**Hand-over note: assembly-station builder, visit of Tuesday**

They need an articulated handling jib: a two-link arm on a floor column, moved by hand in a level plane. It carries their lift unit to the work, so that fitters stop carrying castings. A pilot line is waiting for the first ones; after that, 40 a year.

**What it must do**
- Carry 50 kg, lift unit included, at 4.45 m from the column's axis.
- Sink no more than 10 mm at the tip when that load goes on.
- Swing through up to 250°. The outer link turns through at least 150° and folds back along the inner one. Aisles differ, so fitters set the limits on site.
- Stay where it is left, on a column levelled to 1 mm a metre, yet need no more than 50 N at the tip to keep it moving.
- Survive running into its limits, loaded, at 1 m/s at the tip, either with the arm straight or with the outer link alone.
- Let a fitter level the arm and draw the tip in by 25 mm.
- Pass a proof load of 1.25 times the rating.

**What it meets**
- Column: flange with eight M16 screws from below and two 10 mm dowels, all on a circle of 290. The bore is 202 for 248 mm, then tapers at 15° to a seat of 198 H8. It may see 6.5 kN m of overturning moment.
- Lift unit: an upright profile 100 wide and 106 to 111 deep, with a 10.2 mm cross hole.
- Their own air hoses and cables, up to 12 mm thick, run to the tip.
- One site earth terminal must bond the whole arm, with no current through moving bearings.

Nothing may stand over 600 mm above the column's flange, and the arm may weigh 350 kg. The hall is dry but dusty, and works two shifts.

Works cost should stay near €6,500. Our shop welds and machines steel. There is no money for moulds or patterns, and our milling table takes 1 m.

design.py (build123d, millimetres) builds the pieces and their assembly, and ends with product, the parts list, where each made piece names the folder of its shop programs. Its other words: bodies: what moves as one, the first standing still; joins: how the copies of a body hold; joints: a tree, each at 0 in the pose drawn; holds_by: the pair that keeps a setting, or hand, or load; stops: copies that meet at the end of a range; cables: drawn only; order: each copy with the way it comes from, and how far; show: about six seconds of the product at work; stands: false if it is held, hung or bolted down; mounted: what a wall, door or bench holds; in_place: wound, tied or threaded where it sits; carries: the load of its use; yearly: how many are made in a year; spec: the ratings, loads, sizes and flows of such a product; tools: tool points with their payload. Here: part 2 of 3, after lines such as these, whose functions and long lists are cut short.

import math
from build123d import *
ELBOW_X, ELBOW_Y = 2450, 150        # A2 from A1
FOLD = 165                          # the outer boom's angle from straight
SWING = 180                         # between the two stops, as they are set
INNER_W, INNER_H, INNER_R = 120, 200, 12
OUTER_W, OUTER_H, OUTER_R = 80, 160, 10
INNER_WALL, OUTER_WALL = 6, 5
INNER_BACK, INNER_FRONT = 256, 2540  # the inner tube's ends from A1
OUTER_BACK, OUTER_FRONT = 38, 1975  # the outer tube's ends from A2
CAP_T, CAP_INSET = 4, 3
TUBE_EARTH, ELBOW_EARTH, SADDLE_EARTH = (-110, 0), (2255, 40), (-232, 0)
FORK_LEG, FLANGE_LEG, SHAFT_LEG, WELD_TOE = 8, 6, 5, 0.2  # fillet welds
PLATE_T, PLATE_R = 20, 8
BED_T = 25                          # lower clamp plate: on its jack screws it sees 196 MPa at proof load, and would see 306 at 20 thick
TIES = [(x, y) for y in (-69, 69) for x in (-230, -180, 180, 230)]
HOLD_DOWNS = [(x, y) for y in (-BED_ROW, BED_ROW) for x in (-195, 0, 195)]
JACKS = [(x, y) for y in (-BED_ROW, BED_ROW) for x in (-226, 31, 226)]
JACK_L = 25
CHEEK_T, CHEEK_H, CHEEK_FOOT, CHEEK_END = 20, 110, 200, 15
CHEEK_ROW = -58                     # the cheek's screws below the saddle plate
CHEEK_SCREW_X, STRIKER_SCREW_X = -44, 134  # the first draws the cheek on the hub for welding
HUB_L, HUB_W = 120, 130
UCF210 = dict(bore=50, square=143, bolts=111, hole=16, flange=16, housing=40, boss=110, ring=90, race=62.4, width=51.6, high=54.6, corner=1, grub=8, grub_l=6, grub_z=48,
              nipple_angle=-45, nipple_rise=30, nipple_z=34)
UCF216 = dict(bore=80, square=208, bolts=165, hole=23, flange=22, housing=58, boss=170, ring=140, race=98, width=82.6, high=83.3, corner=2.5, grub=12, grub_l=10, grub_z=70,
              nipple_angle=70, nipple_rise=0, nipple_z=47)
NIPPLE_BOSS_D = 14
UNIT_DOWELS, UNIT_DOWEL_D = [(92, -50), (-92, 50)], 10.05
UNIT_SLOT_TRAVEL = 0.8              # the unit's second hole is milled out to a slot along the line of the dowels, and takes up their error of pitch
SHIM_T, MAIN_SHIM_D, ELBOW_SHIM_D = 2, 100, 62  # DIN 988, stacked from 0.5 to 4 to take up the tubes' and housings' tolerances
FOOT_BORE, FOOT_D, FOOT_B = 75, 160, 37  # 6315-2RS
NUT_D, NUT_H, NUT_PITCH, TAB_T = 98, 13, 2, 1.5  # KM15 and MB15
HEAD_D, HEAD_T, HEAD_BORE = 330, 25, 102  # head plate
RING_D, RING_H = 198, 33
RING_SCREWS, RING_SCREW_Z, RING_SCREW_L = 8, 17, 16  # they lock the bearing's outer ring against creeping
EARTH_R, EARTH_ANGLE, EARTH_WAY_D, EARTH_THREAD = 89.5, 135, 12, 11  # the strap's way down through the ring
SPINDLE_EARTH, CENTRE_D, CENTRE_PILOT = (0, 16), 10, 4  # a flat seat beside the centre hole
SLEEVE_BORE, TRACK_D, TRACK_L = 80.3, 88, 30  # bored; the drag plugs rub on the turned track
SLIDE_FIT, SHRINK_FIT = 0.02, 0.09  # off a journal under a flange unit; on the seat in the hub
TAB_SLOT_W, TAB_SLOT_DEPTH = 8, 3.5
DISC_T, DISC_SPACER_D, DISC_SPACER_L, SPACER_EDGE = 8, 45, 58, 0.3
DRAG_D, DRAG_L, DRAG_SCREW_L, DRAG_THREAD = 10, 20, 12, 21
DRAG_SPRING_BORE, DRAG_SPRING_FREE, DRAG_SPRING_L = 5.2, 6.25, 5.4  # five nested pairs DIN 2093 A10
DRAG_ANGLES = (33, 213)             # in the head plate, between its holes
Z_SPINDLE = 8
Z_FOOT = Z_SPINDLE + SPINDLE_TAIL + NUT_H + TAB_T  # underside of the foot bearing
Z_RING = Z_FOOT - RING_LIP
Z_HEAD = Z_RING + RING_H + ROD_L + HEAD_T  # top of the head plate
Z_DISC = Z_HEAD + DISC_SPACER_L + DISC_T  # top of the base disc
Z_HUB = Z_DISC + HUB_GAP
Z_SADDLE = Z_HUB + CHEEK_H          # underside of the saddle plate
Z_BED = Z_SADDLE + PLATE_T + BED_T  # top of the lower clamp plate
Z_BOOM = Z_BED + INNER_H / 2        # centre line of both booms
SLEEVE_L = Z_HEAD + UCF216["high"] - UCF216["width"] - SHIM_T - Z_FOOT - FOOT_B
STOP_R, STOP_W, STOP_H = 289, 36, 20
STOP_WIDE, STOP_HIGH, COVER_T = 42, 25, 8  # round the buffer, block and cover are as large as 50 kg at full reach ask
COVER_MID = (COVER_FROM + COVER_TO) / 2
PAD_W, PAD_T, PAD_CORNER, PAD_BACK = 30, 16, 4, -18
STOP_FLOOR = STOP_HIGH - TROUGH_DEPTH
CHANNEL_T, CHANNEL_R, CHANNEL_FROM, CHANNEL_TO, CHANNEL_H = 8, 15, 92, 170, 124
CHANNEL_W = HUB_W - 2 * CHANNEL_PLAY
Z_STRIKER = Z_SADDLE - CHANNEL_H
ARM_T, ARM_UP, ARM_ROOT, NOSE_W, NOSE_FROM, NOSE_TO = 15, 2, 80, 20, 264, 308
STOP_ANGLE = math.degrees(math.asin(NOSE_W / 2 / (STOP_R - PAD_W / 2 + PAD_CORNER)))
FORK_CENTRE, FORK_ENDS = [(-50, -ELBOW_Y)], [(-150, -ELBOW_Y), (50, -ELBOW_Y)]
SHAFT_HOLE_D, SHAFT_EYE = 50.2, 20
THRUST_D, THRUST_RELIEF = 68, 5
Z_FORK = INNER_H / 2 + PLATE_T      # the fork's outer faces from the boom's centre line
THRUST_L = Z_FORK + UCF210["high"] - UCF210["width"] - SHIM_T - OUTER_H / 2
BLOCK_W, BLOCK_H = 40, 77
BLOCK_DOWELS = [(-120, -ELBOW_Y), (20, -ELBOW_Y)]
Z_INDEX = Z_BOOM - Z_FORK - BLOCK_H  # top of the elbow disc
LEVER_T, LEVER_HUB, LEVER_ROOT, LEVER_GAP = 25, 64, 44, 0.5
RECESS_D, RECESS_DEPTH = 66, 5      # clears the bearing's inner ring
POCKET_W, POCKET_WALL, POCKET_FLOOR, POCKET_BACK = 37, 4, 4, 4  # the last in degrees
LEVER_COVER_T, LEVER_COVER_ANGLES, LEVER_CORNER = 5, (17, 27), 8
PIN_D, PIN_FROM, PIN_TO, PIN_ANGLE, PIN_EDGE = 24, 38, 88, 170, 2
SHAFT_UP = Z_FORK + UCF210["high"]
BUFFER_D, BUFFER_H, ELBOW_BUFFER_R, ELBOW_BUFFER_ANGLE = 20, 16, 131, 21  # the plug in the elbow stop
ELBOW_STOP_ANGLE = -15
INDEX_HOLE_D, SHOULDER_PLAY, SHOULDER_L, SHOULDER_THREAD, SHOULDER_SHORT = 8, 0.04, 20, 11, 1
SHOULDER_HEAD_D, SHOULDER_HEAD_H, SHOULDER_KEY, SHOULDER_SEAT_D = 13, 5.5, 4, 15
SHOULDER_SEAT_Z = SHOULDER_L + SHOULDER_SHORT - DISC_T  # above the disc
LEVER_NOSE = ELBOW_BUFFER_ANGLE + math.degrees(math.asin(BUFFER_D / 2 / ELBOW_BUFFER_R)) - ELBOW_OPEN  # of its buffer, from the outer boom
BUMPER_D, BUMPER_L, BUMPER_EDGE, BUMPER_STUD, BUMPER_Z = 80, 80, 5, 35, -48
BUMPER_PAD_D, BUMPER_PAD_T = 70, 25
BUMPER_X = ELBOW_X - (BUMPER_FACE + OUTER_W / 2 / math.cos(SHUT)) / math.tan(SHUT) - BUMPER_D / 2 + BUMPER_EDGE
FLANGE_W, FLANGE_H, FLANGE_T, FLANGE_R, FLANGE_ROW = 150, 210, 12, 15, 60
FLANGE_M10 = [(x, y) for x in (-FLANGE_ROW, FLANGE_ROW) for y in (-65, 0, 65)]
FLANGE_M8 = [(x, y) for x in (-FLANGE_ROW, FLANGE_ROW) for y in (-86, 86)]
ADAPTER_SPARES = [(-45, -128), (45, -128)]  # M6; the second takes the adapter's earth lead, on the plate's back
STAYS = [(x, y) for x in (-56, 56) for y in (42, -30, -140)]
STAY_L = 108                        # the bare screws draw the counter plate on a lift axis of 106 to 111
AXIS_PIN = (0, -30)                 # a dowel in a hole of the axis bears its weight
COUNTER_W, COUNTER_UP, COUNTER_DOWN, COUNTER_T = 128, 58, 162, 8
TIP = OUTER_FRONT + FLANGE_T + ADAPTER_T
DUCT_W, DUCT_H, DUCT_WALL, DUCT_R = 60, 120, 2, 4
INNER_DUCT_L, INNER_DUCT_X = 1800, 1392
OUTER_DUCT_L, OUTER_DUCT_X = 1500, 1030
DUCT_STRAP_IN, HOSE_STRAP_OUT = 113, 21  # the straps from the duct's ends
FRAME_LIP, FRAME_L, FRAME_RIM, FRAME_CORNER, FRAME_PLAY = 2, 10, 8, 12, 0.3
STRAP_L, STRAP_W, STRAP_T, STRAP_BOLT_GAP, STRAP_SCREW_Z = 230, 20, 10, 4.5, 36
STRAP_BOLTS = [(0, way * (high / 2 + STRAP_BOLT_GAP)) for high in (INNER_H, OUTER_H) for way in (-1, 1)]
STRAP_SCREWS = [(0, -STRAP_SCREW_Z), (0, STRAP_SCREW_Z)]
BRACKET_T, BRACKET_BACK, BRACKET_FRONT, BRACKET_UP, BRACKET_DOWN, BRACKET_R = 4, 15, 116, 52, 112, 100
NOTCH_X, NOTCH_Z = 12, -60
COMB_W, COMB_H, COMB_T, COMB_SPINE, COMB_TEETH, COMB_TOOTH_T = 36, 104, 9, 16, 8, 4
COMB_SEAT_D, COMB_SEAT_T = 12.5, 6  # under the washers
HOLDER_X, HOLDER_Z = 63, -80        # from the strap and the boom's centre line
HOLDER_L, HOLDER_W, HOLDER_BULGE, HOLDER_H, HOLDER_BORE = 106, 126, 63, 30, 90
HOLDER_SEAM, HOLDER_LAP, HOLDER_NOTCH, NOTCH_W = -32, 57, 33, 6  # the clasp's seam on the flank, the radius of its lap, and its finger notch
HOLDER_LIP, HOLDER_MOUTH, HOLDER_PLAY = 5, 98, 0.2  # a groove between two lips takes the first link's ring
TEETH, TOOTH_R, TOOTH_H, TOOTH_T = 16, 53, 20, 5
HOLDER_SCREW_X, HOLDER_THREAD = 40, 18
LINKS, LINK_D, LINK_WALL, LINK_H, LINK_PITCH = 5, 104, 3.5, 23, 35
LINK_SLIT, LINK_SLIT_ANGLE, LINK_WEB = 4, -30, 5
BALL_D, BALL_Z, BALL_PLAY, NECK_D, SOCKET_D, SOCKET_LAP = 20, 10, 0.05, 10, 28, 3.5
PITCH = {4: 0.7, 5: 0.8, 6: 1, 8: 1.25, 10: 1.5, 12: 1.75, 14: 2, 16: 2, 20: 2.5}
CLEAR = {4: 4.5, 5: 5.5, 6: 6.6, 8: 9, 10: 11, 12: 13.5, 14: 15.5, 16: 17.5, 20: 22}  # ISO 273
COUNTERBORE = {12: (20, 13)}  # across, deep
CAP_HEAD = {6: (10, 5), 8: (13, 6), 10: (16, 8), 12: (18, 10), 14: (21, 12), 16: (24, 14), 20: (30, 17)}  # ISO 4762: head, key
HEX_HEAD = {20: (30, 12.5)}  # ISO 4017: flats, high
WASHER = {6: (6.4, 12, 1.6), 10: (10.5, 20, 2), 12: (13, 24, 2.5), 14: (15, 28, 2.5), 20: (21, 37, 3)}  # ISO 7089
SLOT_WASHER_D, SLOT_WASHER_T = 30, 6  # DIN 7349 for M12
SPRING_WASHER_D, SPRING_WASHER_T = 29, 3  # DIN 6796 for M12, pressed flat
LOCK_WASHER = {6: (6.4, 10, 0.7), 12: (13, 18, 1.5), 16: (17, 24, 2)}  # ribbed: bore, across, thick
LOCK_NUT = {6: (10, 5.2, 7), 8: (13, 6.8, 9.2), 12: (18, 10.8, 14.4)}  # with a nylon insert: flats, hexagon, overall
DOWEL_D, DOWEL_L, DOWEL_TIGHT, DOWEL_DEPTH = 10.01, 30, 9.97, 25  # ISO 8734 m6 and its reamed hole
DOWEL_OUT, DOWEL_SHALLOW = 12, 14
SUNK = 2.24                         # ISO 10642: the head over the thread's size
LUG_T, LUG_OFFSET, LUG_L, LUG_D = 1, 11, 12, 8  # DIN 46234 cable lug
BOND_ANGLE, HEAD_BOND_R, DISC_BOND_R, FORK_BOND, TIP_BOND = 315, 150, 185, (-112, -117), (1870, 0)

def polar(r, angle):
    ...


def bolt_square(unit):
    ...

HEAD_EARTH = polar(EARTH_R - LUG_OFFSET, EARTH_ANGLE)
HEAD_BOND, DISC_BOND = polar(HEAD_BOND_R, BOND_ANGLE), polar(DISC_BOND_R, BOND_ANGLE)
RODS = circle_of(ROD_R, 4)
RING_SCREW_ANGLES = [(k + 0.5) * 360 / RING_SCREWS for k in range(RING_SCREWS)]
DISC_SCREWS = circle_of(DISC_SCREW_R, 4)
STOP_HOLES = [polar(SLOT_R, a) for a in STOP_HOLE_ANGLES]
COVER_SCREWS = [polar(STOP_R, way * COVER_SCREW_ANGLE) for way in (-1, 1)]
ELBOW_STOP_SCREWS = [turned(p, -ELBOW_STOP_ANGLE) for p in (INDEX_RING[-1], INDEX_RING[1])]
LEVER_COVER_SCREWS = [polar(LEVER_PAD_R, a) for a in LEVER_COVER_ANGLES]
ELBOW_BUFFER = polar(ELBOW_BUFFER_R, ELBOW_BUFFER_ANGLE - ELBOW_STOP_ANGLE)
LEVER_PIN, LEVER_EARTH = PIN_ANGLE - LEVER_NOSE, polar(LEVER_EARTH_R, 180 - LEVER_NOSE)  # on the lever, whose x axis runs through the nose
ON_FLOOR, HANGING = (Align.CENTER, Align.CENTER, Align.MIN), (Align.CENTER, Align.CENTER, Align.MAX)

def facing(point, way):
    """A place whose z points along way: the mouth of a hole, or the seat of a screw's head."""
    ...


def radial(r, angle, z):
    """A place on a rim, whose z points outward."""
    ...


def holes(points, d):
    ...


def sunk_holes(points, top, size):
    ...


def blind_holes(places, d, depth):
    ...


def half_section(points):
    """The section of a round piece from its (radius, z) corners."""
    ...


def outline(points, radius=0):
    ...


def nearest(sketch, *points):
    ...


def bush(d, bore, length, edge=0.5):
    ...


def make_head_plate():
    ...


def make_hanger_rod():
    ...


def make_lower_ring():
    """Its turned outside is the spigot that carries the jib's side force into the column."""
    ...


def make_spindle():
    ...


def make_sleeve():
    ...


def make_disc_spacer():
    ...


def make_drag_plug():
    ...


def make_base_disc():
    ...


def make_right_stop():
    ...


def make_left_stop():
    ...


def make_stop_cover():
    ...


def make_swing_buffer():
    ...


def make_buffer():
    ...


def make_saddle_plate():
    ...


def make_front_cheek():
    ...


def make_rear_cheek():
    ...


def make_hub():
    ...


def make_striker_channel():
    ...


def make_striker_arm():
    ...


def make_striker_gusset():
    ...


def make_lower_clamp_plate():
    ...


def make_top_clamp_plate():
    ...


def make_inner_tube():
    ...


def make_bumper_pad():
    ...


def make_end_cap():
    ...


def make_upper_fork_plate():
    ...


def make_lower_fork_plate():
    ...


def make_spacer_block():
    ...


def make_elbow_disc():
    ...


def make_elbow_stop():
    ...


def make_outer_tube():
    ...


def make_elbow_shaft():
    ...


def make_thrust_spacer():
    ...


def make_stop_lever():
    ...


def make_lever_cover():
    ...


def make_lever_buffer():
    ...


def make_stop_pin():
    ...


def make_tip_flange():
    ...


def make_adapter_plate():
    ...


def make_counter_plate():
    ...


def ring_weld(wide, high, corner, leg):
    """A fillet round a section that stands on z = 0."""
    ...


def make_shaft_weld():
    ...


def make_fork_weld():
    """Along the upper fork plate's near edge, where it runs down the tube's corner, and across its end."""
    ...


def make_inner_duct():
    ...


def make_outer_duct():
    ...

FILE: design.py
def make_duct_frame():
    """The duct's end lies at z = 0, in a groove that opens toward -z."""
    wide, high = DUCT_W + 2 * FRAME_LIP, DUCT_H + 2 * FRAME_LIP
    with BuildPart() as part:
        with BuildSketch(Plane.XY.offset(FRAME_LIP)):
            RectangleRounded(wide, high, DUCT_R + FRAME_LIP)
            RectangleRounded(wide - 2 * FRAME_RIM, high - 2 * FRAME_RIM, FRAME_CORNER, mode=Mode.SUBTRACT)
        extrude(amount=-FRAME_L)
        fillet(part.edges().group_by(Axis.Z)[-1], 1)
        with BuildSketch():
            RectangleRounded(DUCT_W + 2 * FRAME_PLAY, DUCT_H + 2 * FRAME_PLAY, DUCT_R + FRAME_PLAY)
            RectangleRounded(DUCT_W - 2 * (DUCT_WALL + FRAME_PLAY), DUCT_H - 2 * (DUCT_WALL + FRAME_PLAY), DUCT_R - DUCT_WALL - FRAME_PLAY, mode=Mode.SUBTRACT)
        extrude(amount=-FRAME_L, mode=Mode.SUBTRACT)
    return part.part


def strap_blank():
    with BuildSketch() as blank:
        SlotOverall(STRAP_L, STRAP_W, rotation=90)
    return blank.sketch


def make_strap():
    with BuildPart() as part:
        extrude(strap_blank(), amount=STRAP_T)
        holes(STRAP_BOLTS, CLEAR[8])
    return part.part


def make_carrier_strap():
    with BuildPart() as part:
        add(make_strap())
        sunk_holes(STRAP_SCREWS, STRAP_T, 6)
    return part.part


def hose_bracket_blank():
    with BuildSketch() as blank:
        add(outline([(-BRACKET_BACK, BRACKET_UP), (-BRACKET_BACK, NOTCH_Z), (NOTCH_X, NOTCH_Z), (NOTCH_X, -BRACKET_DOWN),
                     (BRACKET_FRONT, -BRACKET_DOWN), (BRACKET_FRONT, BRACKET_UP)]))
        corners = blank.vertices().sort_by_distance((BRACKET_FRONT, BRACKET_UP, 0))
        fillet(corners[1:], 4)
        fillet(nearest(blank, (BRACKET_FRONT, BRACKET_UP)), BRACKET_R)
        with Locations(*STRAP_SCREWS):
            Circle(CLEAR[6] / 2, mode=Mode.SUBTRACT)
        with Locations(*[(HOLDER_X + way * HOLDER_SCREW_X, HOLDER_Z - HOLDER_H / 2) for way in (-1, 1)]):
            Circle(CLEAR[6] / 2, mode=Mode.SUBTRACT)
    return blank.sketch


def make_hose_bracket():
    with BuildPart() as part:
        extrude(hose_bracket_blank(), amount=BRACKET_T)
    return part.part


def make_comb():
    """Strain relief: cable ties go round its T-shaped teeth."""
    pitch = COMB_H / COMB_TEETH
    with BuildPart() as part:
        Box(COMB_SPINE, COMB_H, COMB_T, align=ON_FLOOR)
        with BuildSketch(Plane.XY.offset(COMB_T)):
            with GridLocations(0, pitch, 1, COMB_TEETH):
                Rectangle(COMB_W - 2, 5)
            with GridLocations(COMB_W - 4, pitch, 2, COMB_TEETH):
                RectangleRounded(4, 9, 1)
        extrude(amount=-COMB_TOOTH_T)
        holes(STRAP_SCREWS, CLEAR[6])
        blind_holes([(x, y, COMB_T) for x, y in STRAP_SCREWS], COMB_SEAT_D, COMB_T - COMB_SEAT_T)
    return part.part


# ================================================================ bought parts
def holder_half(mode):
    """The energy chain's two-part bracket: the lines are tied to its teeth."""
    x, y = HOLDER_L / 2, HOLDER_W / 2
    lap = polar(HOLDER_LAP, -360 / TEETH)
    seam = [lap, (lap[0] + 2, HOLDER_SEAM), (HOLDER_W, HOLDER_SEAM)]
    with BuildPart() as part:
        with BuildSketch() as plan:
            with BuildLine():
                ThreePointArc((x, -y), (HOLDER_BULGE, 0), (x, y))
                Line((x, y), (-x, y))
                ThreePointArc((-x, y), (-HOLDER_BULGE, 0), (-x, -y))
                Line((-x, -y), (x, -y))
            make_face()
            fillet(plan.vertices(), 3)
            Circle(HOLDER_BORE / 2, mode=Mode.SUBTRACT)
            with Locations((HOLDER_BULGE - 2, HOLDER_SEAM), (HOLDER_NOTCH, -y - 1)):  # finger notches at the latch
                Circle(NOTCH_W / 2, mode=Mode.SUBTRACT)
        extrude(amount=-HOLDER_H)
        chamfer(part.edges().group_by(Axis.Z)[-1].filter_by(GeomType.CIRCLE).filter_by(lambda e: abs(e.radius - HOLDER_BORE / 2) < 1e-6), 1)
        blind_holes([(0, 0, HOLDER_PLAY - HOLDER_LIP)], LINK_D + 2 * HOLDER_PLAY, LINK_H + HOLDER_PLAY)
        blind_holes([(0, 0, -HOLDER_LIP)], HOLDER_MOUTH, HOLDER_H)
        with BuildSketch(*[Plane.YZ.rotated((0, 0, (k + 0.5) * 360 / TEETH)).offset(TOOTH_R - TOOTH_T / 2) for k in range(TEETH)]):
            Rectangle(7, TOOTH_H - 1, align=(Align.CENTER, Align.MIN))
            with Locations((0, TOOTH_H - 2.5)):
                RectangleRounded(13, 5, 1.5)
        extrude(amount=TOOTH_T)
        blind_holes([radial(LINK_D / 2 + NOTCH_W, 135, -HOLDER_H / 2)], 2 * NOTCH_W, 2 * NOTCH_W)  # pocket at the hinge
        blind_holes([facing((way * HOLDER_SCREW_X, y, -HOLDER_H / 2), (0, 1, 0)) for way in (-1, 1)], 6, HOLDER_THREAD)
        with BuildSketch(Plane.XY.offset(TOOTH_H)):  # the clasp's side of the seam
            add(outline([*[(-u, -v) for u, v in reversed(seam)], *seam, (HOLDER_W, -HOLDER_W), (-HOLDER_W, -HOLDER_W)][::-1]))
        extrude(amount=HOLDER_H + TOOTH_H, dir=(0, 0, -1), mode=mode)
    return part.part


def make_chain_link():
    """Two chambers, each with a slit through which the lines are pressed in; its ball snaps into the socket of the link above."""
    outer, socket_z = LINK_D / 2, BALL_Z - LINK_PITCH
    with BuildPart() as part:
        with BuildSketch():
            Circle(outer)
            Circle(outer - LINK_WALL, mode=Mode.SUBTRACT)
            with PolarLocations(outer, 2, LINK_SLIT_ANGLE):
                Rectangle(3 * LINK_WALL, LINK_SLIT, mode=Mode.SUBTRACT)
        extrude(amount=-LINK_H)
        with BuildSketch(Plane.XY.offset(-LINK_H)):
            Rectangle(LINK_WEB, LINK_D - LINK_WALL, rotation=LINK_SLIT_ANGLE)
        extrude(amount=LINK_H - BALL_Z / 2)
        revolve(half_section([(0, BALL_Z), (NECK_D / 2, BALL_Z), (NECK_D / 2, -2), (SOCKET_D / 2, -BALL_Z), (SOCKET_D / 2, socket_z - SOCKET_LAP),
                              (0, socket_z - SOCKET_LAP)]), Axis.Z)
        with Locations((0, 0, BALL_Z)):
            Sphere(BALL_D / 2)
        with Locations((0, 0, socket_z)):
            Sphere(BALL_D / 2 + BALL_PLAY, mode=Mode.SUBTRACT)
    return part.part


def make_fold_bumper():
    r = BUMPER_D / 2
    with BuildPart() as part:
        revolve(half_section([*shank(12, BUMPER_STUD), (6, 0), (r, 0), (r, BUMPER_L - BUMPER_EDGE), (r - BUMPER_EDGE, BUMPER_L), (0, BUMPER_L)]), Axis.Z)
    return part.part


def socket(key, top, depth):
    with BuildSketch(Plane.XY.offset(top)) as hexagon:
        RegularPolygon(key / 2, 6, major_radius=False)
    extrude(hexagon.sketch, amount=-depth, mode=Mode.SUBTRACT)


def shank(size, length):
    return [(0, -length), (size / 2 - 0.6, -length), (size / 2, 0.6 - length)]


def cap_screw(size, length):
    head, key = CAP_HEAD[size]
    with BuildPart() as part:
        revolve(half_section([*shank(size, length), (size / 2, 0), (head / 2, 0), (head / 2, 0.9 * size), (0.44 * head, size), (0, size)]), Axis.Z)
        socket(key, size, 0.55 * size)
    return part.part


def hex_bolt(size, length):
    flats, high = HEX_HEAD[size]
    with BuildPart() as part:
        with BuildSketch(Plane.XY.offset(high)):
            RegularPolygon(flats / 2, 6, major_radius=False)
        extrude(amount=-high - length)
        revolve(half_section([*shank(size, length), (size / 2, 0), (0.6 * flats, 0), (0.6 * flats, 0.82 * high), (0.47 * flats, high), (0, high)]), Axis.Z, mode=Mode.INTERSECT)
    return part.part


def make_shoulder_screw():
    shoulder, head = (INDEX_HOLE_D - SHOULDER_PLAY) / 2, SHOULDER_HEAD_D / 2
    with BuildPart() as part:
        revolve(half_section([*shank(6, SHOULDER_L + SHOULDER_THREAD), (3, -SHOULDER_L), (shoulder, -SHOULDER_L), (shoulder, 0), (head, 0),
                              (head, SHOULDER_HEAD_H - 0.5), (head - 0.5, SHOULDER_HEAD_H), (0, SHOULDER_HEAD_H)]), Axis.Z)
        socket(SHOULDER_KEY, SHOULDER_HEAD_H, 0.6 * SHOULDER_HEAD_H)
    return part.part


def sunk_screw(size, length):
    with BuildPart() as part:
        revolve(half_section([*shank(size, length), (size / 2, (1 - SUNK) * size / 2), (SUNK * size / 2, 0), (0, 0)]), Axis.Z)
        socket({4: 2.5, 6: 4, 10: 6}[size], 0, 0.44 * size)
    return part.part


def button_screw(size, length):
    head, high = 1.75 * size, 0.55 * size
    with BuildPart() as part:
        with BuildSketch(Plane.XZ):
            with BuildLine():
                Polyline((0.35 * size, high), (0, high), *shank(size, length), (size / 2, 0), (head / 2, 0), (head / 2, 0.15 * high))
                ThreePointArc((head / 2, 0.15 * high), (0.65 * size, 0.7 * high), (0.35 * size, high))
            make_face()
        revolve(axis=Axis.Z)
        socket(0.6 * size, high, 0.6 * high)
    return part.part


def set_screw(size, length):
    with BuildPart() as part:
        revolve(half_section([*shank(size, length), (size / 2, 0), (0, 0)]), Axis.Z)
        socket(size / 2, 0, 0.39 * length)
    return part.part


def washer(size):
    bore, across, thick = WASHER[size]
    return bush(across, bore, thick, edge=0)


def lock_washer(size):
    bore, across, thick = LOCK_WASHER[size]
    return bush(across, bore, thick, edge=0)


def lock_nut(size):
    flats, hexagon, high = LOCK_NUT[size]
    edge = 0.12 * hexagon
    with BuildPart() as part:
        with BuildSketch():
            RegularPolygon(flats / 2, 6, major_radius=False)
        extrude(amount=high)
        revolve(half_section([(size / 2, 0), (flats / 2, 0), (0.58 * flats, edge), (0.58 * flats, hexagon - edge), (0.47 * flats, hexagon),
                              (0.4 * flats, high), (size / 2, high)]), Axis.Z, mode=Mode.INTERSECT)
    return part.part


def make_dowel():
    with BuildPart() as part:
        Cylinder(DOWEL_D / 2, DOWEL_L, align=ON_FLOOR)
        chamfer(part.edges().filter_by(GeomType.CIRCLE), 1)
    return part.part


def nipple_seat(unit):
    out, up = polar(1, unit["nipple_rise"])
    return facing((*polar(unit["boss"] / 2 + 3, unit["nipple_angle"]), unit["nipple_z"]), (*polar(out, unit["nipple_angle"]), up))


def grub_seats(unit):
    return [facing((*polar(unit["bore"] / 2 + unit["grub_l"] - SLIDE_FIT / 2, a), unit["grub_z"]), (*polar(1, a), 0)) for a in (-60, 60)]


def unit_housing(unit):
    boss, top = unit["boss"] / 2, unit["housing"]
    with BuildPart() as part:
        with BuildSketch():
            RectangleRounded(unit["square"], unit["square"], (unit["square"] - unit["bolts"]) / 2)
        extrude(amount=unit["flange"])
        fillet(part.edges().group_by(Axis.Z)[-1], 2)
        revolve(half_section([(0, unit["flange"]), (boss + 3, unit["flange"]), (boss, top), (0, top)]), Axis.Z)
        rims = part.edges().filter_by(GeomType.CIRCLE).filter_by(lambda e: boss - 1 < e.radius < boss + 4)
        fillet(rims, 4)
        with Locations((*polar(boss - 2, unit["nipple_angle"]), unit["flange"])):  # the nipple's boss, on a rib
            Cylinder(NIPPLE_BOSS_D / 2 - 0.5, unit["nipple_z"] - unit["flange"], align=ON_FLOOR)
        with Locations(nipple_seat(unit)):
            Cylinder(NIPPLE_BOSS_D / 2, NIPPLE_BOSS_D - 4, align=HANGING)
            Cylinder(NIPPLE_BOSS_D / 2, NIPPLE_BOSS_D, align=ON_FLOOR, mode=Mode.SUBTRACT)
        blind_holes([nipple_seat(unit)], 6, 7)
        Hole(unit["ring"] / 2)
        holes(bolt_square(unit), unit["hole"])
    return part.part


def make_main_bearing_housing():
    first, second = UNIT_DOWELS
    with BuildPart() as part:
        add(unit_housing(UCF216))
        holes([first], UNIT_DOWEL_D)
        with BuildSketch():
            with Locations(second):
                SlotCenterToCenter(UNIT_SLOT_TRAVEL, UNIT_DOWEL_D, rotation=math.degrees(math.atan2(second[1] - first[1], second[0] - first[0])))
        extrude(amount=UCF216["flange"], mode=Mode.SUBTRACT)
    return part.part


def unit_outer_ring(unit):
    """The outer ring with its seals and flingers."""
    inner, outer, top = unit["race"] / 2 + 0.05, unit["ring"] / 2, unit["housing"]
    with BuildPart() as part:
        revolve(half_section([(inner, 10), (outer, 10), (outer, top), (outer + 2, top), (outer + 2, top + 1), (outer - 2, top + 2), (inner, top + 2)]), Axis.Z)
    return part.part


def unit_inner_ring(unit):
    with BuildPart() as part:
        with Locations((0, 0, unit["high"])):
            Cylinder(unit["race"] / 2, unit["width"], align=HANGING)
        Hole(unit["bore"] / 2)
        chamfer(part.edges().filter_by(GeomType.CIRCLE).sort_by(SortBy.RADIUS)[:2], unit["corner"])
        with Locations(*[seat * Pos(0, 0, 2) for seat in grub_seats(unit)]):
            Cylinder(unit["grub"] / 2, unit["grub_l"] + 4, align=HANGING, mode=Mode.SUBTRACT)
    return part.part


def grub_threads(unit):
    size = unit["grub"]
    return [{"male": False, "d": size, "pitch": PITCH[size], "from": [*polar(unit["race"] / 2, a), unit["grub_z"]], "to": [*polar(unit["bore"] / 2, a), unit["grub_z"]]} for a in (-60, 60)]


def nipple_thread(unit):
    seat = nipple_seat(unit)
    return [{"male": False, "d": 6, "pitch": 1, "from": list(seat.position), "to": list((seat * Pos(0, 0, -7)).position)}]


def make_grease_nipple():
    with BuildPart() as part:
        revolve(half_section([(0, -5), (3, -5), (3, 3), (2.3, 4), (2.3, 5.5), (3.25, 7), (2, 9), (0, 9)]), Axis.Z)
        with BuildSketch():
            RegularPolygon(3.5, 6, major_radius=False)
        extrude(amount=3)
    return part.part


def make_foot_outer_ring():
    """With its two seals."""
    outer, land, seal = FOOT_D / 2, 69.5, 51.05
    with BuildPart() as part:
        revolve(half_section([(seal, 2), (land, 2), (land, 0), (outer - 1.5, 0), (outer, 1.5), (outer, FOOT_B - 1.5), (outer - 1.5, FOOT_B),
                              (land, FOOT_B), (land, FOOT_B - 2), (seal, FOOT_B - 2)]), Axis.Z)
    return part.part


def make_foot_inner_ring():
    return bush(102, FOOT_BORE, FOOT_B, edge=1)


def make_locknut():
    with BuildPart() as part:
        revolve(half_section([(FOOT_BORE / 2, 0), (NUT_D / 2, 0), (NUT_D / 2, NUT_H - 3), (NUT_D / 2 - 4, NUT_H), (FOOT_BORE / 2, NUT_H)]), Axis.Z)
        with PolarLocations(NUT_D / 2, 4):
            Box(7, 8, NUT_H, align=ON_FLOOR, mode=Mode.SUBTRACT)
    return part.part


def make_tab_washer():
    with BuildPart() as part:
        with BuildSketch():
            Circle(45)
            with PolarLocations(46, 17):
                Rectangle(10, 7.5)
            Circle(FOOT_BORE / 2 + 0.1, mode=Mode.SUBTRACT)
            with Locations((-FOOT_BORE / 2, 0)):
                Rectangle(2 * TAB_SLOT_DEPTH - 1, TAB_SLOT_W - 0.4)
        extrude(amount=TAB_T)
        with Locations((NUT_D / 2 - 1.5, 0, 0)):  # the tab that is turned into the nut
            Box(TAB_T, 7.5, 3, align=HANGING)
    return part.part


def cable_lug(barrel):
    with BuildPart() as part:
        with BuildSketch():
            Circle(5.5)
            Rectangle(LUG_OFFSET + 2, 6, align=(Align.MIN, Align.CENTER))
            Circle(3.25, mode=Mode.SUBTRACT)
        extrude(amount=LUG_T)
        with Locations(barrel):
            Cylinder(LUG_D / 2, LUG_L, align=HANGING)
        blind_holes([barrel], 6, LUG_L - 3)
    return part.part


# ================================================================ places
UP, DOWN = (0, 0, 1), (0, 0, -1)
UPSIDE_DOWN = Rot(180, 0, 0)
INNER = Pos(0, 0, Z_BOOM)
ELBOW = Pos(ELBOW_X, ELBOW_Y, Z_BOOM)
OUTER = ELBOW * Rot(0, 0, FOLD)
MAIN_UNIT = Pos(0, 0, Z_HEAD)
ELBOW_UNITS = [ELBOW * Pos(0, 0, Z_FORK), ELBOW * Pos(0, 0, -Z_FORK) * Rot(0, 180, 90)]
ELBOW_RINGS = [unit * Rot(0, 0, turn) for unit, turn in zip(ELBOW_UNITS, (120, -30))]
SHAFT_ENDS = [OUTER * turn * Pos(0, 0, OUTER_H / 2) for turn in (Rot(0, 0, 0), UPSIDE_DOWN)]
RIGHT_STOP = Pos(0, 0, Z_DISC) * Rot(0, 0, -STOP_ANGLE)
LEFT_STOP = Pos(0, 0, Z_DISC) * Rot(0, 0, SWING + STOP_ANGLE)
SWING_BUFFERS = [RIGHT_STOP * Pos(0, 0, STOP_FLOOR), LEFT_STOP * Pos(0, 0, STOP_FLOOR + PAD_T) * UPSIDE_DOWN]
COVERS = [RIGHT_STOP * Rot(0, 0, COVER_MID) * Pos(0, 0, STOP_HIGH), LEFT_STOP * Rot(0, 0, -COVER_MID) * Pos(0, 0, STOP_HIGH)]
STOP_SEATS = [stop * Pos(x, way * y, -DISC_T) * UPSIDE_DOWN
              for stop, way, used in ((RIGHT_STOP, 1, (0, 3)), (LEFT_STOP, -1, (1, 4))) for x, y in (STOP_HOLES[k] for k in used)]
INDEX = Pos(ELBOW_X, ELBOW_Y, Z_INDEX)
ELBOW_STOP = INDEX * Rot(0, 0, ELBOW_STOP_ANGLE)
LEVER = OUTER * Rot(0, 0, LEVER_NOSE) * Pos(0, 0, RECESS_DEPTH - SHAFT_UP - LEVER_GAP - LEVER_T)
PIN = LEVER * radial(PIN_FROM, LEVER_PIN, LEVER_T / 2)
BUMPER_PAD = INNER * facing((BUMPER_X, INNER_W / 2, BUMPER_Z), (0, 1, 0))
DRAGS = [*[radial(TRACK_D / 2, angle, Z_HEAD - HEAD_T / 2) for angle in DRAG_ANGLES],
         *[ELBOW * radial(THRUST_D / 2, 180, way * (Z_FORK - PLATE_T / 2)) for way in (1, -1)]]
STRAIGHT_BARREL, ANGLED_BARREL = facing((LUG_OFFSET + LUG_L, 0, LUG_D / 2), (1, 0, 0)), facing((LUG_OFFSET, 0, LUG_L), UP)
STRAIGHT_LUGS = [Pos(*SPINDLE_EARTH, Z_SPINDLE) * Rot(0, 0, -90) * UPSIDE_DOWN, Pos(*SADDLE_EARTH, Z_SADDLE) * UPSIDE_DOWN]
ANGLED_LUGS = [Pos(*HEAD_EARTH, Z_HEAD - HEAD_T) * Rot(0, 0, EARTH_ANGLE) * UPSIDE_DOWN, Pos(*TUBE_EARTH, Z_BED) * UPSIDE_DOWN,
               Pos(*ELBOW_EARTH, Z_BED) * Rot(0, 0, -90) * UPSIDE_DOWN, LEVER * Pos(*LEVER_EARTH) * Rot(0, 0, -70 - LEVER_NOSE) * UPSIDE_DOWN]
EARTH_TERMINAL = radial(HEAD_D / 2, EARTH_ANGLE, Z_HEAD - HEAD_T / 2)  # for the site's conductor
EARTH_SEATS = [*[lug * Pos(0, 0, LUG_T) for lug in STRAIGHT_LUGS + ANGLED_LUGS], EARTH_TERMINAL]


def side(x, y, z, way):
    """A place on a boom's flank: its y is up, and its z points along way times the boom's y."""
    return Location(Plane(origin=(x, y, z), x_dir=(-way, 0, 0), z_dir=(0, way, 0)))


def across(x, way=1, y=0):
    """A place across a boom: its y is up, and its z points along way times the boom's x."""
    return Location(Plane(origin=(x, y, 0), x_dir=(0, way, 0), z_dir=(way, 0, 0)))


def strap_row(boom, wide, high, middle, length):
    """Each strap's place on the boom's flank, the way that it lies from the duct's middle, and the tube's sizes."""
    steps = [(-1, HOSE_STRAP_OUT), (-1, -DUCT_STRAP_IN), (1, -DUCT_STRAP_IN), (1, HOSE_STRAP_OUT)]
    return [(boom * Pos(middle + way * (length / 2 + step), -wide / 2, 0), way, wide, high) for way, step in steps]


STRAPS = strap_row(INNER, INNER_W, INNER_H, INNER_DUCT_X, INNER_DUCT_L) + strap_row(OUTER, OUTER_W, OUTER_H, OUTER_DUCT_X, OUTER_DUCT_L)
HOSE_STRAPS, DUCT_STRAPS = [STRAPS[k] for k in (0, 3, 4, 7)], [STRAPS[k] for k in (1, 2, 5, 6)]
DUCTS = [(INNER * Pos(INNER_DUCT_X, -INNER_W / 2 - STRAP_T - DUCT_W / 2, 0), INNER_DUCT_L), (OUTER * Pos(OUTER_DUCT_X, -OUTER_W / 2 - STRAP_T - DUCT_W / 2, 0), OUTER_DUCT_L)]
HOLDERS = [at * Pos(way * HOLDER_X, -STRAP_T - BRACKET_T - HOLDER_W / 2, HOLDER_Z) for at, way, *_ in HOSE_STRAPS[:3]]
CHAIN = [HOLDERS[k] * Pos(0, 0, -HOLDER_LIP - n * LINK_PITCH) for k in (0, 2) for n in range(LINKS)]
STRAIGHT_BONDS = [Pos(*HEAD_BOND, Z_HEAD) * Rot(0, 0, BOND_ANGLE), Pos(*DISC_BOND, Z_DISC - DISC_T) * Rot(0, 0, BOND_ANGLE) * UPSIDE_DOWN,
                  OUTER * Pos(*TIP_BOND, -OUTER_H / 2) * UPSIDE_DOWN]
ANGLED_BONDS = [ELBOW * Pos(*FORK_BOND, -Z_FORK) * Rot(0, 0, 180) * UPSIDE_DOWN, INDEX * Pos(*FORK_BOND) * Rot(0, 0, 180),
                OUTER * across(OUTER_FRONT + FLANGE_T, -1) * Pos(*ADAPTER_SPARES[0])]
EARTH_SEATS += [lug * Pos(0, 0, LUG_T) for lug in STRAIGHT_BONDS + ANGLED_BONDS]


def strap_bolts(straps):
    return [at * side(0, -STRAP_T, way * (high / 2 + STRAP_BOLT_GAP), -1) for at, _, _, high in straps for way in (1, -1)]


if __name__ == "__main__":
    hanger_rod, disc_spacer, stop_cover, swing_buffer, end_cap = make_hanger_rod(), make_disc_spacer(), make_stop_cover(), make_swing_buffer(), make_end_cap()
    thrust_spacer, drag_plug, duct_frame, strap, carrier_strap = make_thrust_spacer(), make_drag_plug(), make_duct_frame(), make_strap(), make_carrier_strap()
    hose_bracket, comb = make_hose_bracket(), make_comb()
    hose_holder, holder_clasp, chain_link = holder_half(Mode.SUBTRACT), holder_half(Mode.INTERSECT), make_chain_link()
    cap_weld, shaft_weld = ring_weld(INNER_W - 2 * CAP_INSET, INNER_H - 2 * CAP_INSET, INNER_R - CAP_INSET, CAP_INSET), make_shaft_weld()
    housing, outer_ring, inner_ring = unit_housing(UCF210), unit_outer_ring(UCF210), unit_inner_ring(UCF210)
    nipple, dowel, shoulder_screw, drag_spring = make_grease_nipple(), make_dowel(), make_shoulder_screw(), bush(DRAG_D, DRAG_SPRING_BORE, DRAG_SPRING_L, edge=0)
    m6_lock_washer, m12_lock_washer, m16_lock_washer = (lock_washer(size) for size in (6, 12, 16))
    slot_washer, elbow_shim = bush(SLOT_WASHER_D, WASHER[12][0], SLOT_WASHER_T), bush(ELBOW_SHIM_D, SHAFT_HOLE_D, SHIM_T, edge=0)
    spring_washer = bush(SPRING_WASHER_D, WASHER[12][0], SPRING_WASHER_T, edge=0)
    straight_lug, angled_lug = cable_lug(STRAIGHT_BARREL), cable_lug(ANGLED_BARREL)
    m6_washer, m10_washer, m14_washer, m20_washer = (washer(size) for size in (6, 10, 14, 20))
    m6_nut, m8_nut, m12_nut = (lock_nut(size) for size in (6, 8, 12))
    m6x10, m6x20, m6x130, m8x25, m8x110, m8x150 = (cap_screw(*size) for size in ((6, 10), (6, 20), (6, 130), (8, 25), (8, 110), (8, 150)))
    m10x25, m10x100, m12x25, m12x30, m12x35 = (cap_screw(*size) for size in ((10, 25), (10, 100), (12, 25), (12, 30), (12, 35)))
    m14x35, m16x240, m20x45, m20x45_hex = cap_screw(14, 35), cap_screw(16, 240), cap_screw(20, 45), hex_bolt(20, 45)
    m4x30_sunk, m6x20_sunk, m6x30_sunk, m10x45_sunk, m10x90_sunk = (sunk_screw(*size) for size in ((4, 30), (6, 20), (6, 30), (10, 45), (10, 90)))
    m8x6_set, m12x10_set, m12x12_set, m12x16_set, m20x25_set = (set_screw(*size) for size in ((8, 6), (12, 10), (12, DRAG_SCREW_L), (12, RING_SCREW_L), (20, JACK_L)))
    m10x50_button = button_screw(10, 50)
    cheek_seat = HUB_W / 2 + CHEEK_T - COUNTERBORE[12][1]
    assembly = Compound(children=[
        Pos(0, 0, Z_HEAD - HEAD_T) * make_head_plate(),  # Head plate-1
        *[Pos(x, y, Z_RING + RING_H) * hanger_rod for x, y in RODS],  # Hanger rod
        *[Pos(x, y, Z_HEAD) * m10x45_sunk for x, y in RODS],  # Rod top screw
        *[Pos(x, y, Z_RING) * UPSIDE_DOWN * m10x50_button for x, y in RODS],  # Ring screw
        Pos(0, 0, Z_RING) * make_lower_ring(),  # Lower ring-1

        *[radial(FOOT_D / 2 + RING_SCREW_L, angle, Z_RING + RING_SCREW_Z) * m12x16_set for angle in RING_SCREW_ANGLES],  # Foot bearing set screw
        Pos(0, 0, Z_FOOT) * make_foot_outer_ring(),  # Foot bearing outer ring-1
        Pos(0, 0, Z_FOOT) * make_foot_inner_ring(),  # Foot bearing inner ring-1
        *[MAIN_UNIT * Pos(x, y, DOWEL_OUT - DOWEL_L) * dowel for x, y in UNIT_DOWELS],  # Main bearing dowel
        MAIN_UNIT * make_main_bearing_housing(),  # Main bearing housing-1
        MAIN_UNIT * unit_outer_ring(UCF216),  # Main bearing outer ring-1
        MAIN_UNIT * unit_inner_ring(UCF216),  # Main bearing inner ring-1
        *[MAIN_UNIT * seat * m12x10_set for seat in grub_seats(UCF216)],  # Main bearing set screw
        *[MAIN_UNIT * Pos(x, y, UCF216["flange"]) * m20_washer for x, y in bolt_square(UCF216)],  # Washer M20
        *[MAIN_UNIT * Pos(x, y, UCF216["flange"] + WASHER[20][2]) * m20x45 for x, y in bolt_square(UCF216)],  # Main bearing screw
        *[unit * nipple_seat(size) * nipple for unit, size in ((MAIN_UNIT, UCF216), *((u, UCF210) for u in ELBOW_UNITS))],  # Grease nipple
        *[Pos(x, y, Z_HEAD) * disc_spacer for x, y in DISC_SCREWS],  # Disc spacer
        Pos(0, 0, Z_DISC - DISC_T) * make_base_disc(),  # Base disc-1
        *[Pos(x, y, Z_DISC) * m10x90_sunk for x, y in DISC_SCREWS],  # Disc screw
        RIGHT_STOP * make_right_stop(),  # Right stop-1
        LEFT_STOP * make_left_stop(),  # Left stop-1
        *[place * swing_buffer for place in SWING_BUFFERS],  # Swing buffer
        *[cover * stop_cover for cover in COVERS],  # Stop cover
        *[cover * Pos(x, y, COVER_T) * m4x30_sunk for cover in COVERS for x, y in COVER_SCREWS],  # Cover screw
        *[seat * slot_washer for seat in STOP_SEATS],  # Slot washer
        *[seat * Pos(0, 0, SLOT_WASHER_T) * spring_washer for seat in STOP_SEATS],  # Spring washer
        *[seat * Pos(0, 0, SLOT_WASHER_T + SPRING_WASHER_T) * m12x35 for seat in STOP_SEATS[0::2]],  # Long stop screw
        *[seat * Pos(0, 0, SLOT_WASHER_T + SPRING_WASHER_T) * m12x25 for seat in STOP_SEATS[1::2]],  # Stop screw
        Pos(0, 0, Z_SPINDLE) * make_spindle(),  # Spindle-1
        Pos(0, 0, Z_FOOT + FOOT_B) * make_sleeve(),  # Sleeve-1
        Pos(0, 0, Z_FOOT + FOOT_B + SLEEVE_L) * bush(MAIN_SHIM_D, UCF216["bore"] + 0.2, SHIM_T, edge=0),  # Main shim-1
        Pos(0, 0, Z_FOOT - TAB_T) * make_tab_washer(),  # Tab washer-1
        Pos(0, 0, Z_FOOT - TAB_T - NUT_H) * make_locknut(),  # Locknut-1
        Pos(0, 0, Z_SADDLE) * make_saddle_plate(),  # Saddle plate-1
        Pos(0, 0, Z_HUB) * make_hub(),  # Hub-1
        side(0, -HUB_W / 2, Z_SADDLE, -1) * make_front_cheek(),  # Front cheek-1
        side(0, HUB_W / 2, Z_SADDLE, 1) * make_rear_cheek(),  # Rear cheek-1
        *[side(CHEEK_SCREW_X, way * cheek_seat, Z_SADDLE + CHEEK_ROW, way) * m12x30 for way in (-1, 1)],  # Cheek screw
        Pos(CHANNEL_TO, 0, Z_STRIKER) * make_striker_channel(),  # Striker channel-1
        Pos(CHANNEL_TO, 0, Z_STRIKER + ARM_UP) * make_striker_arm(),  # Striker arm-1
        side(CHANNEL_TO, CHANNEL_T / 2, Z_STRIKER + ARM_UP + ARM_T, -1) * make_striker_gusset(),  # Striker gusset-1
        *[side(STRIKER_SCREW_X, way * cheek_seat, Z_SADDLE + CHEEK_ROW, way) * m12x30 for way in (-1, 1)],  # Striker screw
        *[side(STRIKER_SCREW_X, way * (CHANNEL_W / 2 - CHANNEL_T), Z_SADDLE + CHEEK_ROW, -way) * m12_nut for way in (-1, 1)],  # Striker nut
        Pos(0, 0, Z_BED - BED_T) * make_lower_clamp_plate(),  # Lower clamp plate-1
        *[Pos(x, y, Z_BED) * m20x45_hex for x, y in HOLD_DOWNS],  # Hold-down screw
        *[Pos(x, y, Z_BED - BED_T + JACK_L) * m20x25_set for x, y in JACKS],  # Jack screw
        Pos(0, 0, Z_BED + INNER_H) * make_top_clamp_plate(),  # Top clamp plate-1
        *[Pos(x, y, Z_BED + INNER_H + PLATE_T) * m16_lock_washer for x, y in TIES],  # Lock washer M16
        *[Pos(x, y, Z_BED + INNER_H + PLATE_T + LOCK_WASHER[16][2]) * m16x240 for x, y in TIES],  # Tie bolt
        INNER * make_inner_tube(),  # Inner tube-1
        *[INNER * place * end_cap for place in (across(-INNER_BACK, -1), across(INNER_FRONT))],  # End cap
        *[INNER * place * cap_weld for place in (across(-INNER_BACK, -1), across(INNER_FRONT))],  # Cap weld
        BUMPER_PAD * make_bumper_pad(),  # Bumper pad-1
        BUMPER_PAD * Pos(0, 0, BUMPER_PAD_T) * make_fold_bumper(),  # Fold bumper-1
        INNER * Pos(ELBOW_X, 0, INNER_H / 2) * make_fork_weld(),  # Fork weld-1
        ELBOW * Pos(0, 0, INNER_H / 2) * make_upper_fork_plate(),  # Upper fork plate-1
        ELBOW * Pos(0, 0, -Z_FORK) * make_lower_fork_plate(),  # Lower fork plate-1
        *[unit * housing for unit in ELBOW_UNITS],  # Elbow bearing housing
        *[unit * outer_ring for unit in ELBOW_UNITS],  # Elbow bearing outer ring
        *[ring * inner_ring for ring in ELBOW_RINGS],  # Elbow bearing inner ring
        *[ring * seat * m8x6_set for ring in ELBOW_RINGS for seat in grub_seats(UCF210)],  # Elbow bearing set screw
        *[unit * Pos(x, y, UCF210["flange"]) * m14_washer for unit in ELBOW_UNITS for x, y in bolt_square(UCF210)],  # Washer M14
        *[unit * Pos(x, y, UCF210["flange"] + WASHER[14][2]) * m14x35 for unit in ELBOW_UNITS for x, y in bolt_square(UCF210)],  # Elbow bearing screw
        INDEX * make_spacer_block(),  # Spacer block-1
        *[INDEX * Pos(x, y, z) * dowel for z in (BLOCK_H + DOWEL_OUT - DOWEL_L, -DISC_T) for x, y in BLOCK_DOWELS],  # Dowel
        INDEX * Pos(0, 0, -DISC_T) * make_elbow_disc(),  # Elbow disc-1
        INDEX * Pos(*FORK_CENTRE[0], -DISC_T) * UPSIDE_DOWN * washer(12),  # Washer M12-1
        INDEX * Pos(*FORK_CENTRE[0], -DISC_T - WASHER[12][2]) * UPSIDE_DOWN * cap_screw(12, 100),  # Block centre screw-1
        *[INDEX * Pos(x, y, -DISC_T) * UPSIDE_DOWN * m10_washer for x, y in FORK_ENDS],  # Washer M10
        *[INDEX * Pos(x, y, -DISC_T - WASHER[10][2]) * UPSIDE_DOWN * m10x100 for x, y in FORK_ENDS],  # Block end screw
        ELBOW_STOP * make_elbow_stop(),  # Elbow stop-1
        ELBOW_STOP * Pos(*ELBOW_BUFFER, STOP_H - BUFFER_H) * make_buffer(),  # Buffer-1
        *[ELBOW_STOP * Pos(x, y, SHOULDER_SEAT_Z) * shoulder_screw for x, y in ELBOW_STOP_SCREWS],  # Elbow stop screw
        *[ELBOW_STOP * Pos(x, y, -DISC_T) * UPSIDE_DOWN * m6_washer for x, y in ELBOW_STOP_SCREWS],  # Elbow stop washer
        *[ELBOW_STOP * Pos(x, y, -DISC_T - WASHER[6][2]) * UPSIDE_DOWN * m6_nut for x, y in ELBOW_STOP_SCREWS],  # Elbow stop nut
        OUTER * make_outer_tube(),  # Outer tube-1
        OUTER * make_elbow_shaft(),  # Elbow shaft-1
        *[end * Pos(0, 0, -OUTER_WALL) * UPSIDE_DOWN * shaft_weld for end in SHAFT_ENDS],  # Shaft weld
        *[end * thrust_spacer for end in SHAFT_ENDS],  # Thrust spacer
        *[end * Pos(0, 0, THRUST_L) * elbow_shim for end in SHAFT_ENDS],  # Elbow shim
        LEVER * make_stop_lever(),  # Stop lever-1
        PIN * make_stop_pin(),  # Stop pin-1
        LEVER * Pos(0, 0, POCKET_FLOOR) * make_lever_buffer(),  # Lever buffer-1
        LEVER * Pos(0, 0, LEVER_T) * make_lever_cover(),  # Lever cover-1
        *[LEVER * Pos(x, y, LEVER_T + LEVER_COVER_T) * m4x30_sunk for x, y in LEVER_COVER_SCREWS],  # Lever cover screw
        LEVER * UPSIDE_DOWN * m12_lock_washer,  # Lock washer M12-1
        LEVER * UPSIDE_DOWN * Pos(0, 0, LOCK_WASHER[12][2]) * m12x30,  # Lever screw-1
        *[drag * drag_plug for drag in DRAGS],  # Drag plug
        *[drag * Pos(0, 0, DRAG_L) * drag_spring for drag in DRAGS],  # Drag spring
        *[drag * Pos(0, 0, DRAG_L + DRAG_SPRING_L + DRAG_SCREW_L) * m12x12_set for drag in DRAGS],  # Drag screw
        OUTER * across(OUTER_FRONT, -1) * ring_weld(OUTER_W, OUTER_H, OUTER_R, FLANGE_LEG),  # Flange weld-1
        OUTER * across(OUTER_FRONT) * make_tip_flange(),  # Tip flange-1
        OUTER * across(OUTER_FRONT + FLANGE_T) * make_adapter_plate(),  # Adapter plate-1
        *[OUTER * across(OUTER_FRONT, -1) * Pos(x, y) * m10x25 for x, y in FLANGE_M10],  # Flange screw M10
        *[OUTER * across(OUTER_FRONT, -1) * Pos(x, y) * m8x25 for x, y in FLANGE_M8],  # Flange screw M8
        OUTER * across(OUTER_FRONT + FLANGE_T) * Pos(*AXIS_PIN) * dowel,  # Dowel-5
        OUTER * across(TIP + STAY_L) * make_counter_plate(),  # Counter plate-1
        *[OUTER * across(TIP + STAY_L + COUNTER_T) * Pos(x, y) * m6_washer for x, y in STAYS],  # Stay washer
        *[OUTER * across(TIP + STAY_L + COUNTER_T + WASHER[6][2]) * Pos(x, y) * m6x130 for x, y in STAYS],  # Stay screw
        DUCTS[0][0] * make_inner_duct(),  # Inner duct-1
        DUCTS[1][0] * make_outer_duct(),  # Outer duct-1
        *[at * across(way * length / 2, way) * duct_frame for at, length in DUCTS for way in (-1, 1)],  # Duct frame
        *[at * side(0, -STRAP_T, 0, 1) * carrier_strap for at, *_ in STRAPS],  # Carrier strap
        *[at * side(0, wide, 0, 1) * strap for at, _, wide, _ in STRAPS],  # Strap
        *[seat * m8x150 for seat in strap_bolts(STRAPS[:4])],  # Inner strap bolt
        *[seat * m8x110 for seat in strap_bolts(STRAPS[4:])],  # Outer strap bolt
        *[at * side(0, wide + STRAP_T, way * (high / 2 + STRAP_BOLT_GAP), 1) * m8_nut for at, _, wide, high in STRAPS for way in (1, -1)],  # Strap nut
        *[at * side(0, 0, z, 1) * m6x20_sunk for at, *_ in DUCT_STRAPS for _, z in STRAP_SCREWS],  # Duct screw
        *[at * side(0, -STRAP_T - DUCT_WALL, z, -1) * m6_nut for at, *_ in DUCT_STRAPS for _, z in STRAP_SCREWS],  # Duct nut
        *[at * side(0, -STRAP_T - BRACKET_T * (way < 0), 0, -way) * hose_bracket for at, way, *_ in HOSE_STRAPS],  # Hose bracket
        *[at * side(0, -STRAP_T - BRACKET_T, 0, -1) * comb for at, *_ in HOSE_STRAPS],  # Comb
        *[at * side(0, 0, z, 1) * m6x30_sunk for at, *_ in HOSE_STRAPS for _, z in STRAP_SCREWS],  # Comb screw
        *[at * side(0, -STRAP_T - BRACKET_T - COMB_SEAT_T, z, -1) * m6_washer for at, *_ in HOSE_STRAPS for _, z in STRAP_SCREWS],  # Washer M6
        *[at * side(0, -STRAP_T - BRACKET_T - COMB_SEAT_T - WASHER[6][2], z, -1) * m6_nut for at, *_ in HOSE_STRAPS for _, z in STRAP_SCREWS],  # Comb nut
        *[at * hose_holder for at in HOLDERS],  # Hose holder
        *[at * holder_clasp for at in HOLDERS],  # Holder clasp
        *[at * side(way * HOLDER_SCREW_X, HOLDER_W / 2 + BRACKET_T, -HOLDER_H / 2, 1) * m6x20 for at in HOLDERS for way in (-1, 1)],  # Holder screw
        *[at * chain_link for at in CHAIN],  # Chain link
        *[at * straight_lug for at in STRAIGHT_LUGS + STRAIGHT_BONDS],  # Cable lug
        *[at * angled_lug for at in ANGLED_LUGS + ANGLED_BONDS],  # Angled cable lug
        *[seat * m6_lock_washer for seat in EARTH_SEATS],  # Earth washer
        *[seat * Pos(0, 0, LOCK_WASHER[6][2]) * m6x10 for seat in EARTH_SEATS],  # Earth screw
    ])


# ================================================================ product
ORANGE, LIGHT_GREY, GREEN_GREY, DARK_GREY, RED = "#e8661f paint", "#c6cacd paint", "#a9b3ab paint", "#55585c paint", "#8c0a0a plastic"
S355, S235, ALUMINIUM, ZINC = "structural steel S355", "mild steel S235", "aluminium 6061-T6", "zinc steel"
MADE = {
    "Head plate": (S355, LIGHT_GREY), "Hanger rod": ("free-cutting steel 11SMnPb30", ZINC), "Lower ring": (S355, "blackened steel"),
    "Disc spacer": (ALUMINIUM, "aluminium"), "Base disc": (ALUMINIUM, "#aeaeb4 paint"), "Right stop": (S355, GREEN_GREY),
    "Left stop": (S355, GREEN_GREY), "Stop cover": (ALUMINIUM, "#c9c6cc paint"),
    "Buffer": ("TPU", RED), "Swing buffer": ("TPU", RED), "Lever buffer": ("TPU", RED), "Drag plug": ("phenolic laminate", "#6b4226 plastic"),
    "Spindle": ("alloy steel 42CrMo4", "steel"), "Sleeve": (S235, GREEN_GREY),
    "Saddle plate": (S355, LIGHT_GREY), "Hub": (S355, LIGHT_GREY), "Front cheek": (S355, LIGHT_GREY), "Rear cheek": (S355, LIGHT_GREY),
    "Striker channel": (S355, GREEN_GREY), "Striker arm": (S355, GREEN_GREY), "Striker gusset": (S355, GREEN_GREY),
    "Lower clamp plate": (S355, LIGHT_GREY), "Top clamp plate": (S355, LIGHT_GREY),
    "Inner tube": (S355, ORANGE), "End cap": (S355, ORANGE), "Upper fork plate": (S355, ORANGE), "Lower fork plate": (S355, ORANGE),
    "Spacer block": (ALUMINIUM, "#d2cfd5 paint"), "Elbow disc": (ALUMINIUM, "#98a09b paint"), "Elbow stop": (ALUMINIUM, "#98a09b paint"),
    "Outer tube": (S355, ORANGE), "Elbow shaft": (S355, ORANGE), "Thrust spacer": (S355, ORANGE), "Stop lever": (S355, "blackened steel"),
    "Stop pin": (S355, "blackened steel"), "Bumper pad": (S355, ORANGE),
    "Tip flange": (S355, ORANGE), "Adapter plate": (ALUMINIUM, "#d2cfd5 paint"), "Counter plate": (ALUMINIUM, "#626d6e paint"),
    "Inner duct": ("aluminium 6063-T6", GREEN_GREY), "Outer duct": ("aluminium 6063-T6", GREEN_GREY), "Duct frame": ("PA12", "black plastic"),
    "Carrier strap": (S235, DARK_GREY), "Strap": (S235, DARK_GREY), "Hose bracket": (S235, "#d2cfd5 paint"), "Comb": ("PA12", "#96969a plastic"),
    "Lever cover": (ALUMINIUM, DARK_GREY),
}
STANDARD = {
    "Rod top screw": "ISO10642 M10x45", "Ring screw": "ISO7380 M10x50", "Foot bearing set screw": "ISO4026 M12x16", "Main bearing set screw": "ISO4026 M12x10",
    "Washer M20": "ISO7089 M20", "Main bearing screw": "ISO4762 M20x45", "Disc screw": "ISO10642 M10x90", "Cover screw": "ISO10642 M4x30",
    "Washer M10": "ISO7089 M10", "Stop screw": "ISO4762 M12x25", "Cheek screw": "ISO4762 M12x30", "Striker screw": "ISO4762 M12x30",
    "Jack screw": "ISO4026 M20x25", "Tie bolt": "ISO4762 M16x240", "Elbow bearing set screw": "ISO4026 M8x6", "Washer M14": "ISO7089 M14",
    "Elbow bearing screw": "ISO4762 M14x35", "Washer M12": "ISO7089 M12", "Block centre screw": "ISO4762 M12x100", "Block end screw": "ISO4762 M10x100",
    "Long stop screw": "ISO4762 M12x35", "Hold-down screw": "ISO4017 M20x45", "Lever cover screw": "ISO10642 M4x30", "Elbow stop washer": "ISO7089 M6",
    "Elbow stop nut": "ISO7040 M6", "Lever screw": "ISO4762 M12x30", "Striker nut": "ISO7040 M12", "Flange screw M10": "ISO4762 M10x25",
    "Flange screw M8": "ISO4762 M8x25", "Stay screw": "ISO4762 M6x130", "Inner strap bolt": "ISO4762 M8x150", "Outer strap bolt": "ISO4762 M8x110",
    "Strap nut": "ISO7040 M8", "Duct screw": "ISO10642 M6x20", "Duct nut": "ISO7040 M6", "Comb screw": "ISO10642 M6x30", "Comb nut": "ISO7040 M6",
    "Holder screw": "ISO4762 M6x20", "Drag screw": "ISO4026 M12x12", "Earth screw": "ISO4762 M6x10", "Washer M6": "ISO7089 M6", "Stay washer": "ISO7089 M6",
}
ENERGY_CHAIN = "ball-jointed 3D energy chain, size 100, with its two-part mounting bracket"
SEAMS = {"Fork weld": 95, "Cap weld": 25, "Flange weld": 70, "Shaft weld": 16}  # grams of filler wire
FASTENER_FINISH = {"Strap nut": "#c8b030 paint", "Hold-down screw": "#8a8083 paint"}  # yellow zinc and zinc flake


def thread(male, d, pitch, z0, z1):
    return [{"male": male, "d": d, "pitch": pitch, "from": [0, 0, z0], "to": [0, 0, z1]}]


def flange_unit(name, size, unit, grams):
    bought = f"flange ball bearing unit {size}, sealed"
    return {f"{name} housing": {"bought": bought, "material": "cast iron", "finish": "#1c24b4 paint", "grams": grams[0], "threads": nipple_thread(unit)},
            f"{name} outer ring": {"bought": bought, "material": "bearing steel 100Cr6", "finish": "#38383a paint", "grams": grams[1]},  # dark flingers
            f"{name} inner ring": {"bought": bought, "material": "bearing steel 100Cr6", "finish": "steel", "grams": grams[2], "threads": grub_threads(unit)}}


def copies(name, *numbers):
    """copies("Pin", 4): Pin-1 to Pin-4; copies("Pin", 3, 4): Pin-3 and Pin-4."""
    first, last = numbers if len(numbers) == 2 else (1, numbers[0])
    return [f"{name}-{k}" for k in range(first, last + 1)]


def put(names, way=None, travel=0):
    step = {"put": [names] if isinstance(names, str) else names}
    return {**step, "from": list(way), "travel": travel} if way else step


def way_of(place, x, y, z):
    return [round(v, 6) for v in (place * Pos(x, y, z)).position - place.position]


def point_of(place, x, y, z):
    return [round(v, 3) for v in (place * Pos(x, y, z)).position]


def one_by_one(names, places, travel):
    return [put(name, way_of(place, 0, 0, 1), travel) for name, place in zip(names, places)]


def stop_steps(k, name):
    return [{"group": name.lower(), "steps": [put(f"{name}-1"), put(f"Swing buffer-{k}", UP, 30), put(f"Stop cover-{k}", UP, 20), put(copies("Cover screw", 2 * k - 1, 2 * k), UP, 40)]},
            put(f"@{name.lower()}", UP, 40)]


def drag_steps(*numbers):
    return [put(f"Drag {part}-{k}", way_of(DRAGS[k - 1], 0, 0, 1), travel) for k, travel in numbers for part in ("plug", "spring", "screw")]


def earth_screws(first, last, way=DOWN):
    return [put(copies(name, first, last), way, 30) for name in ("Earth washer", "Earth screw")]


def elbow_unit_steps(k, way):
    unit = ELBOW_UNITS[k - 1]
    return [put(f"Elbow shim-{k}", way, 80), put([f"Elbow bearing {part}-{k}" for part in ("housing", "outer ring", "inner ring")], way, 80),
            put(copies("Washer M14", 4 * k - 3, 4 * k), way, 30), put(copies("Elbow bearing screw", 4 * k - 3, 4 * k), way, 60),
            *one_by_one([f"Grease nipple-{k + 1}"], [unit * nipple_seat(UCF210)], 8),
            *one_by_one(copies("Elbow bearing set screw", 2 * k - 1, 2 * k), [ELBOW_RINGS[k - 1] * seat for seat in grub_seats(UCF210)], 15)]


def chain_copies(k):
    return copies("Chain link", (k - 1) * LINKS + 1, k * LINKS)
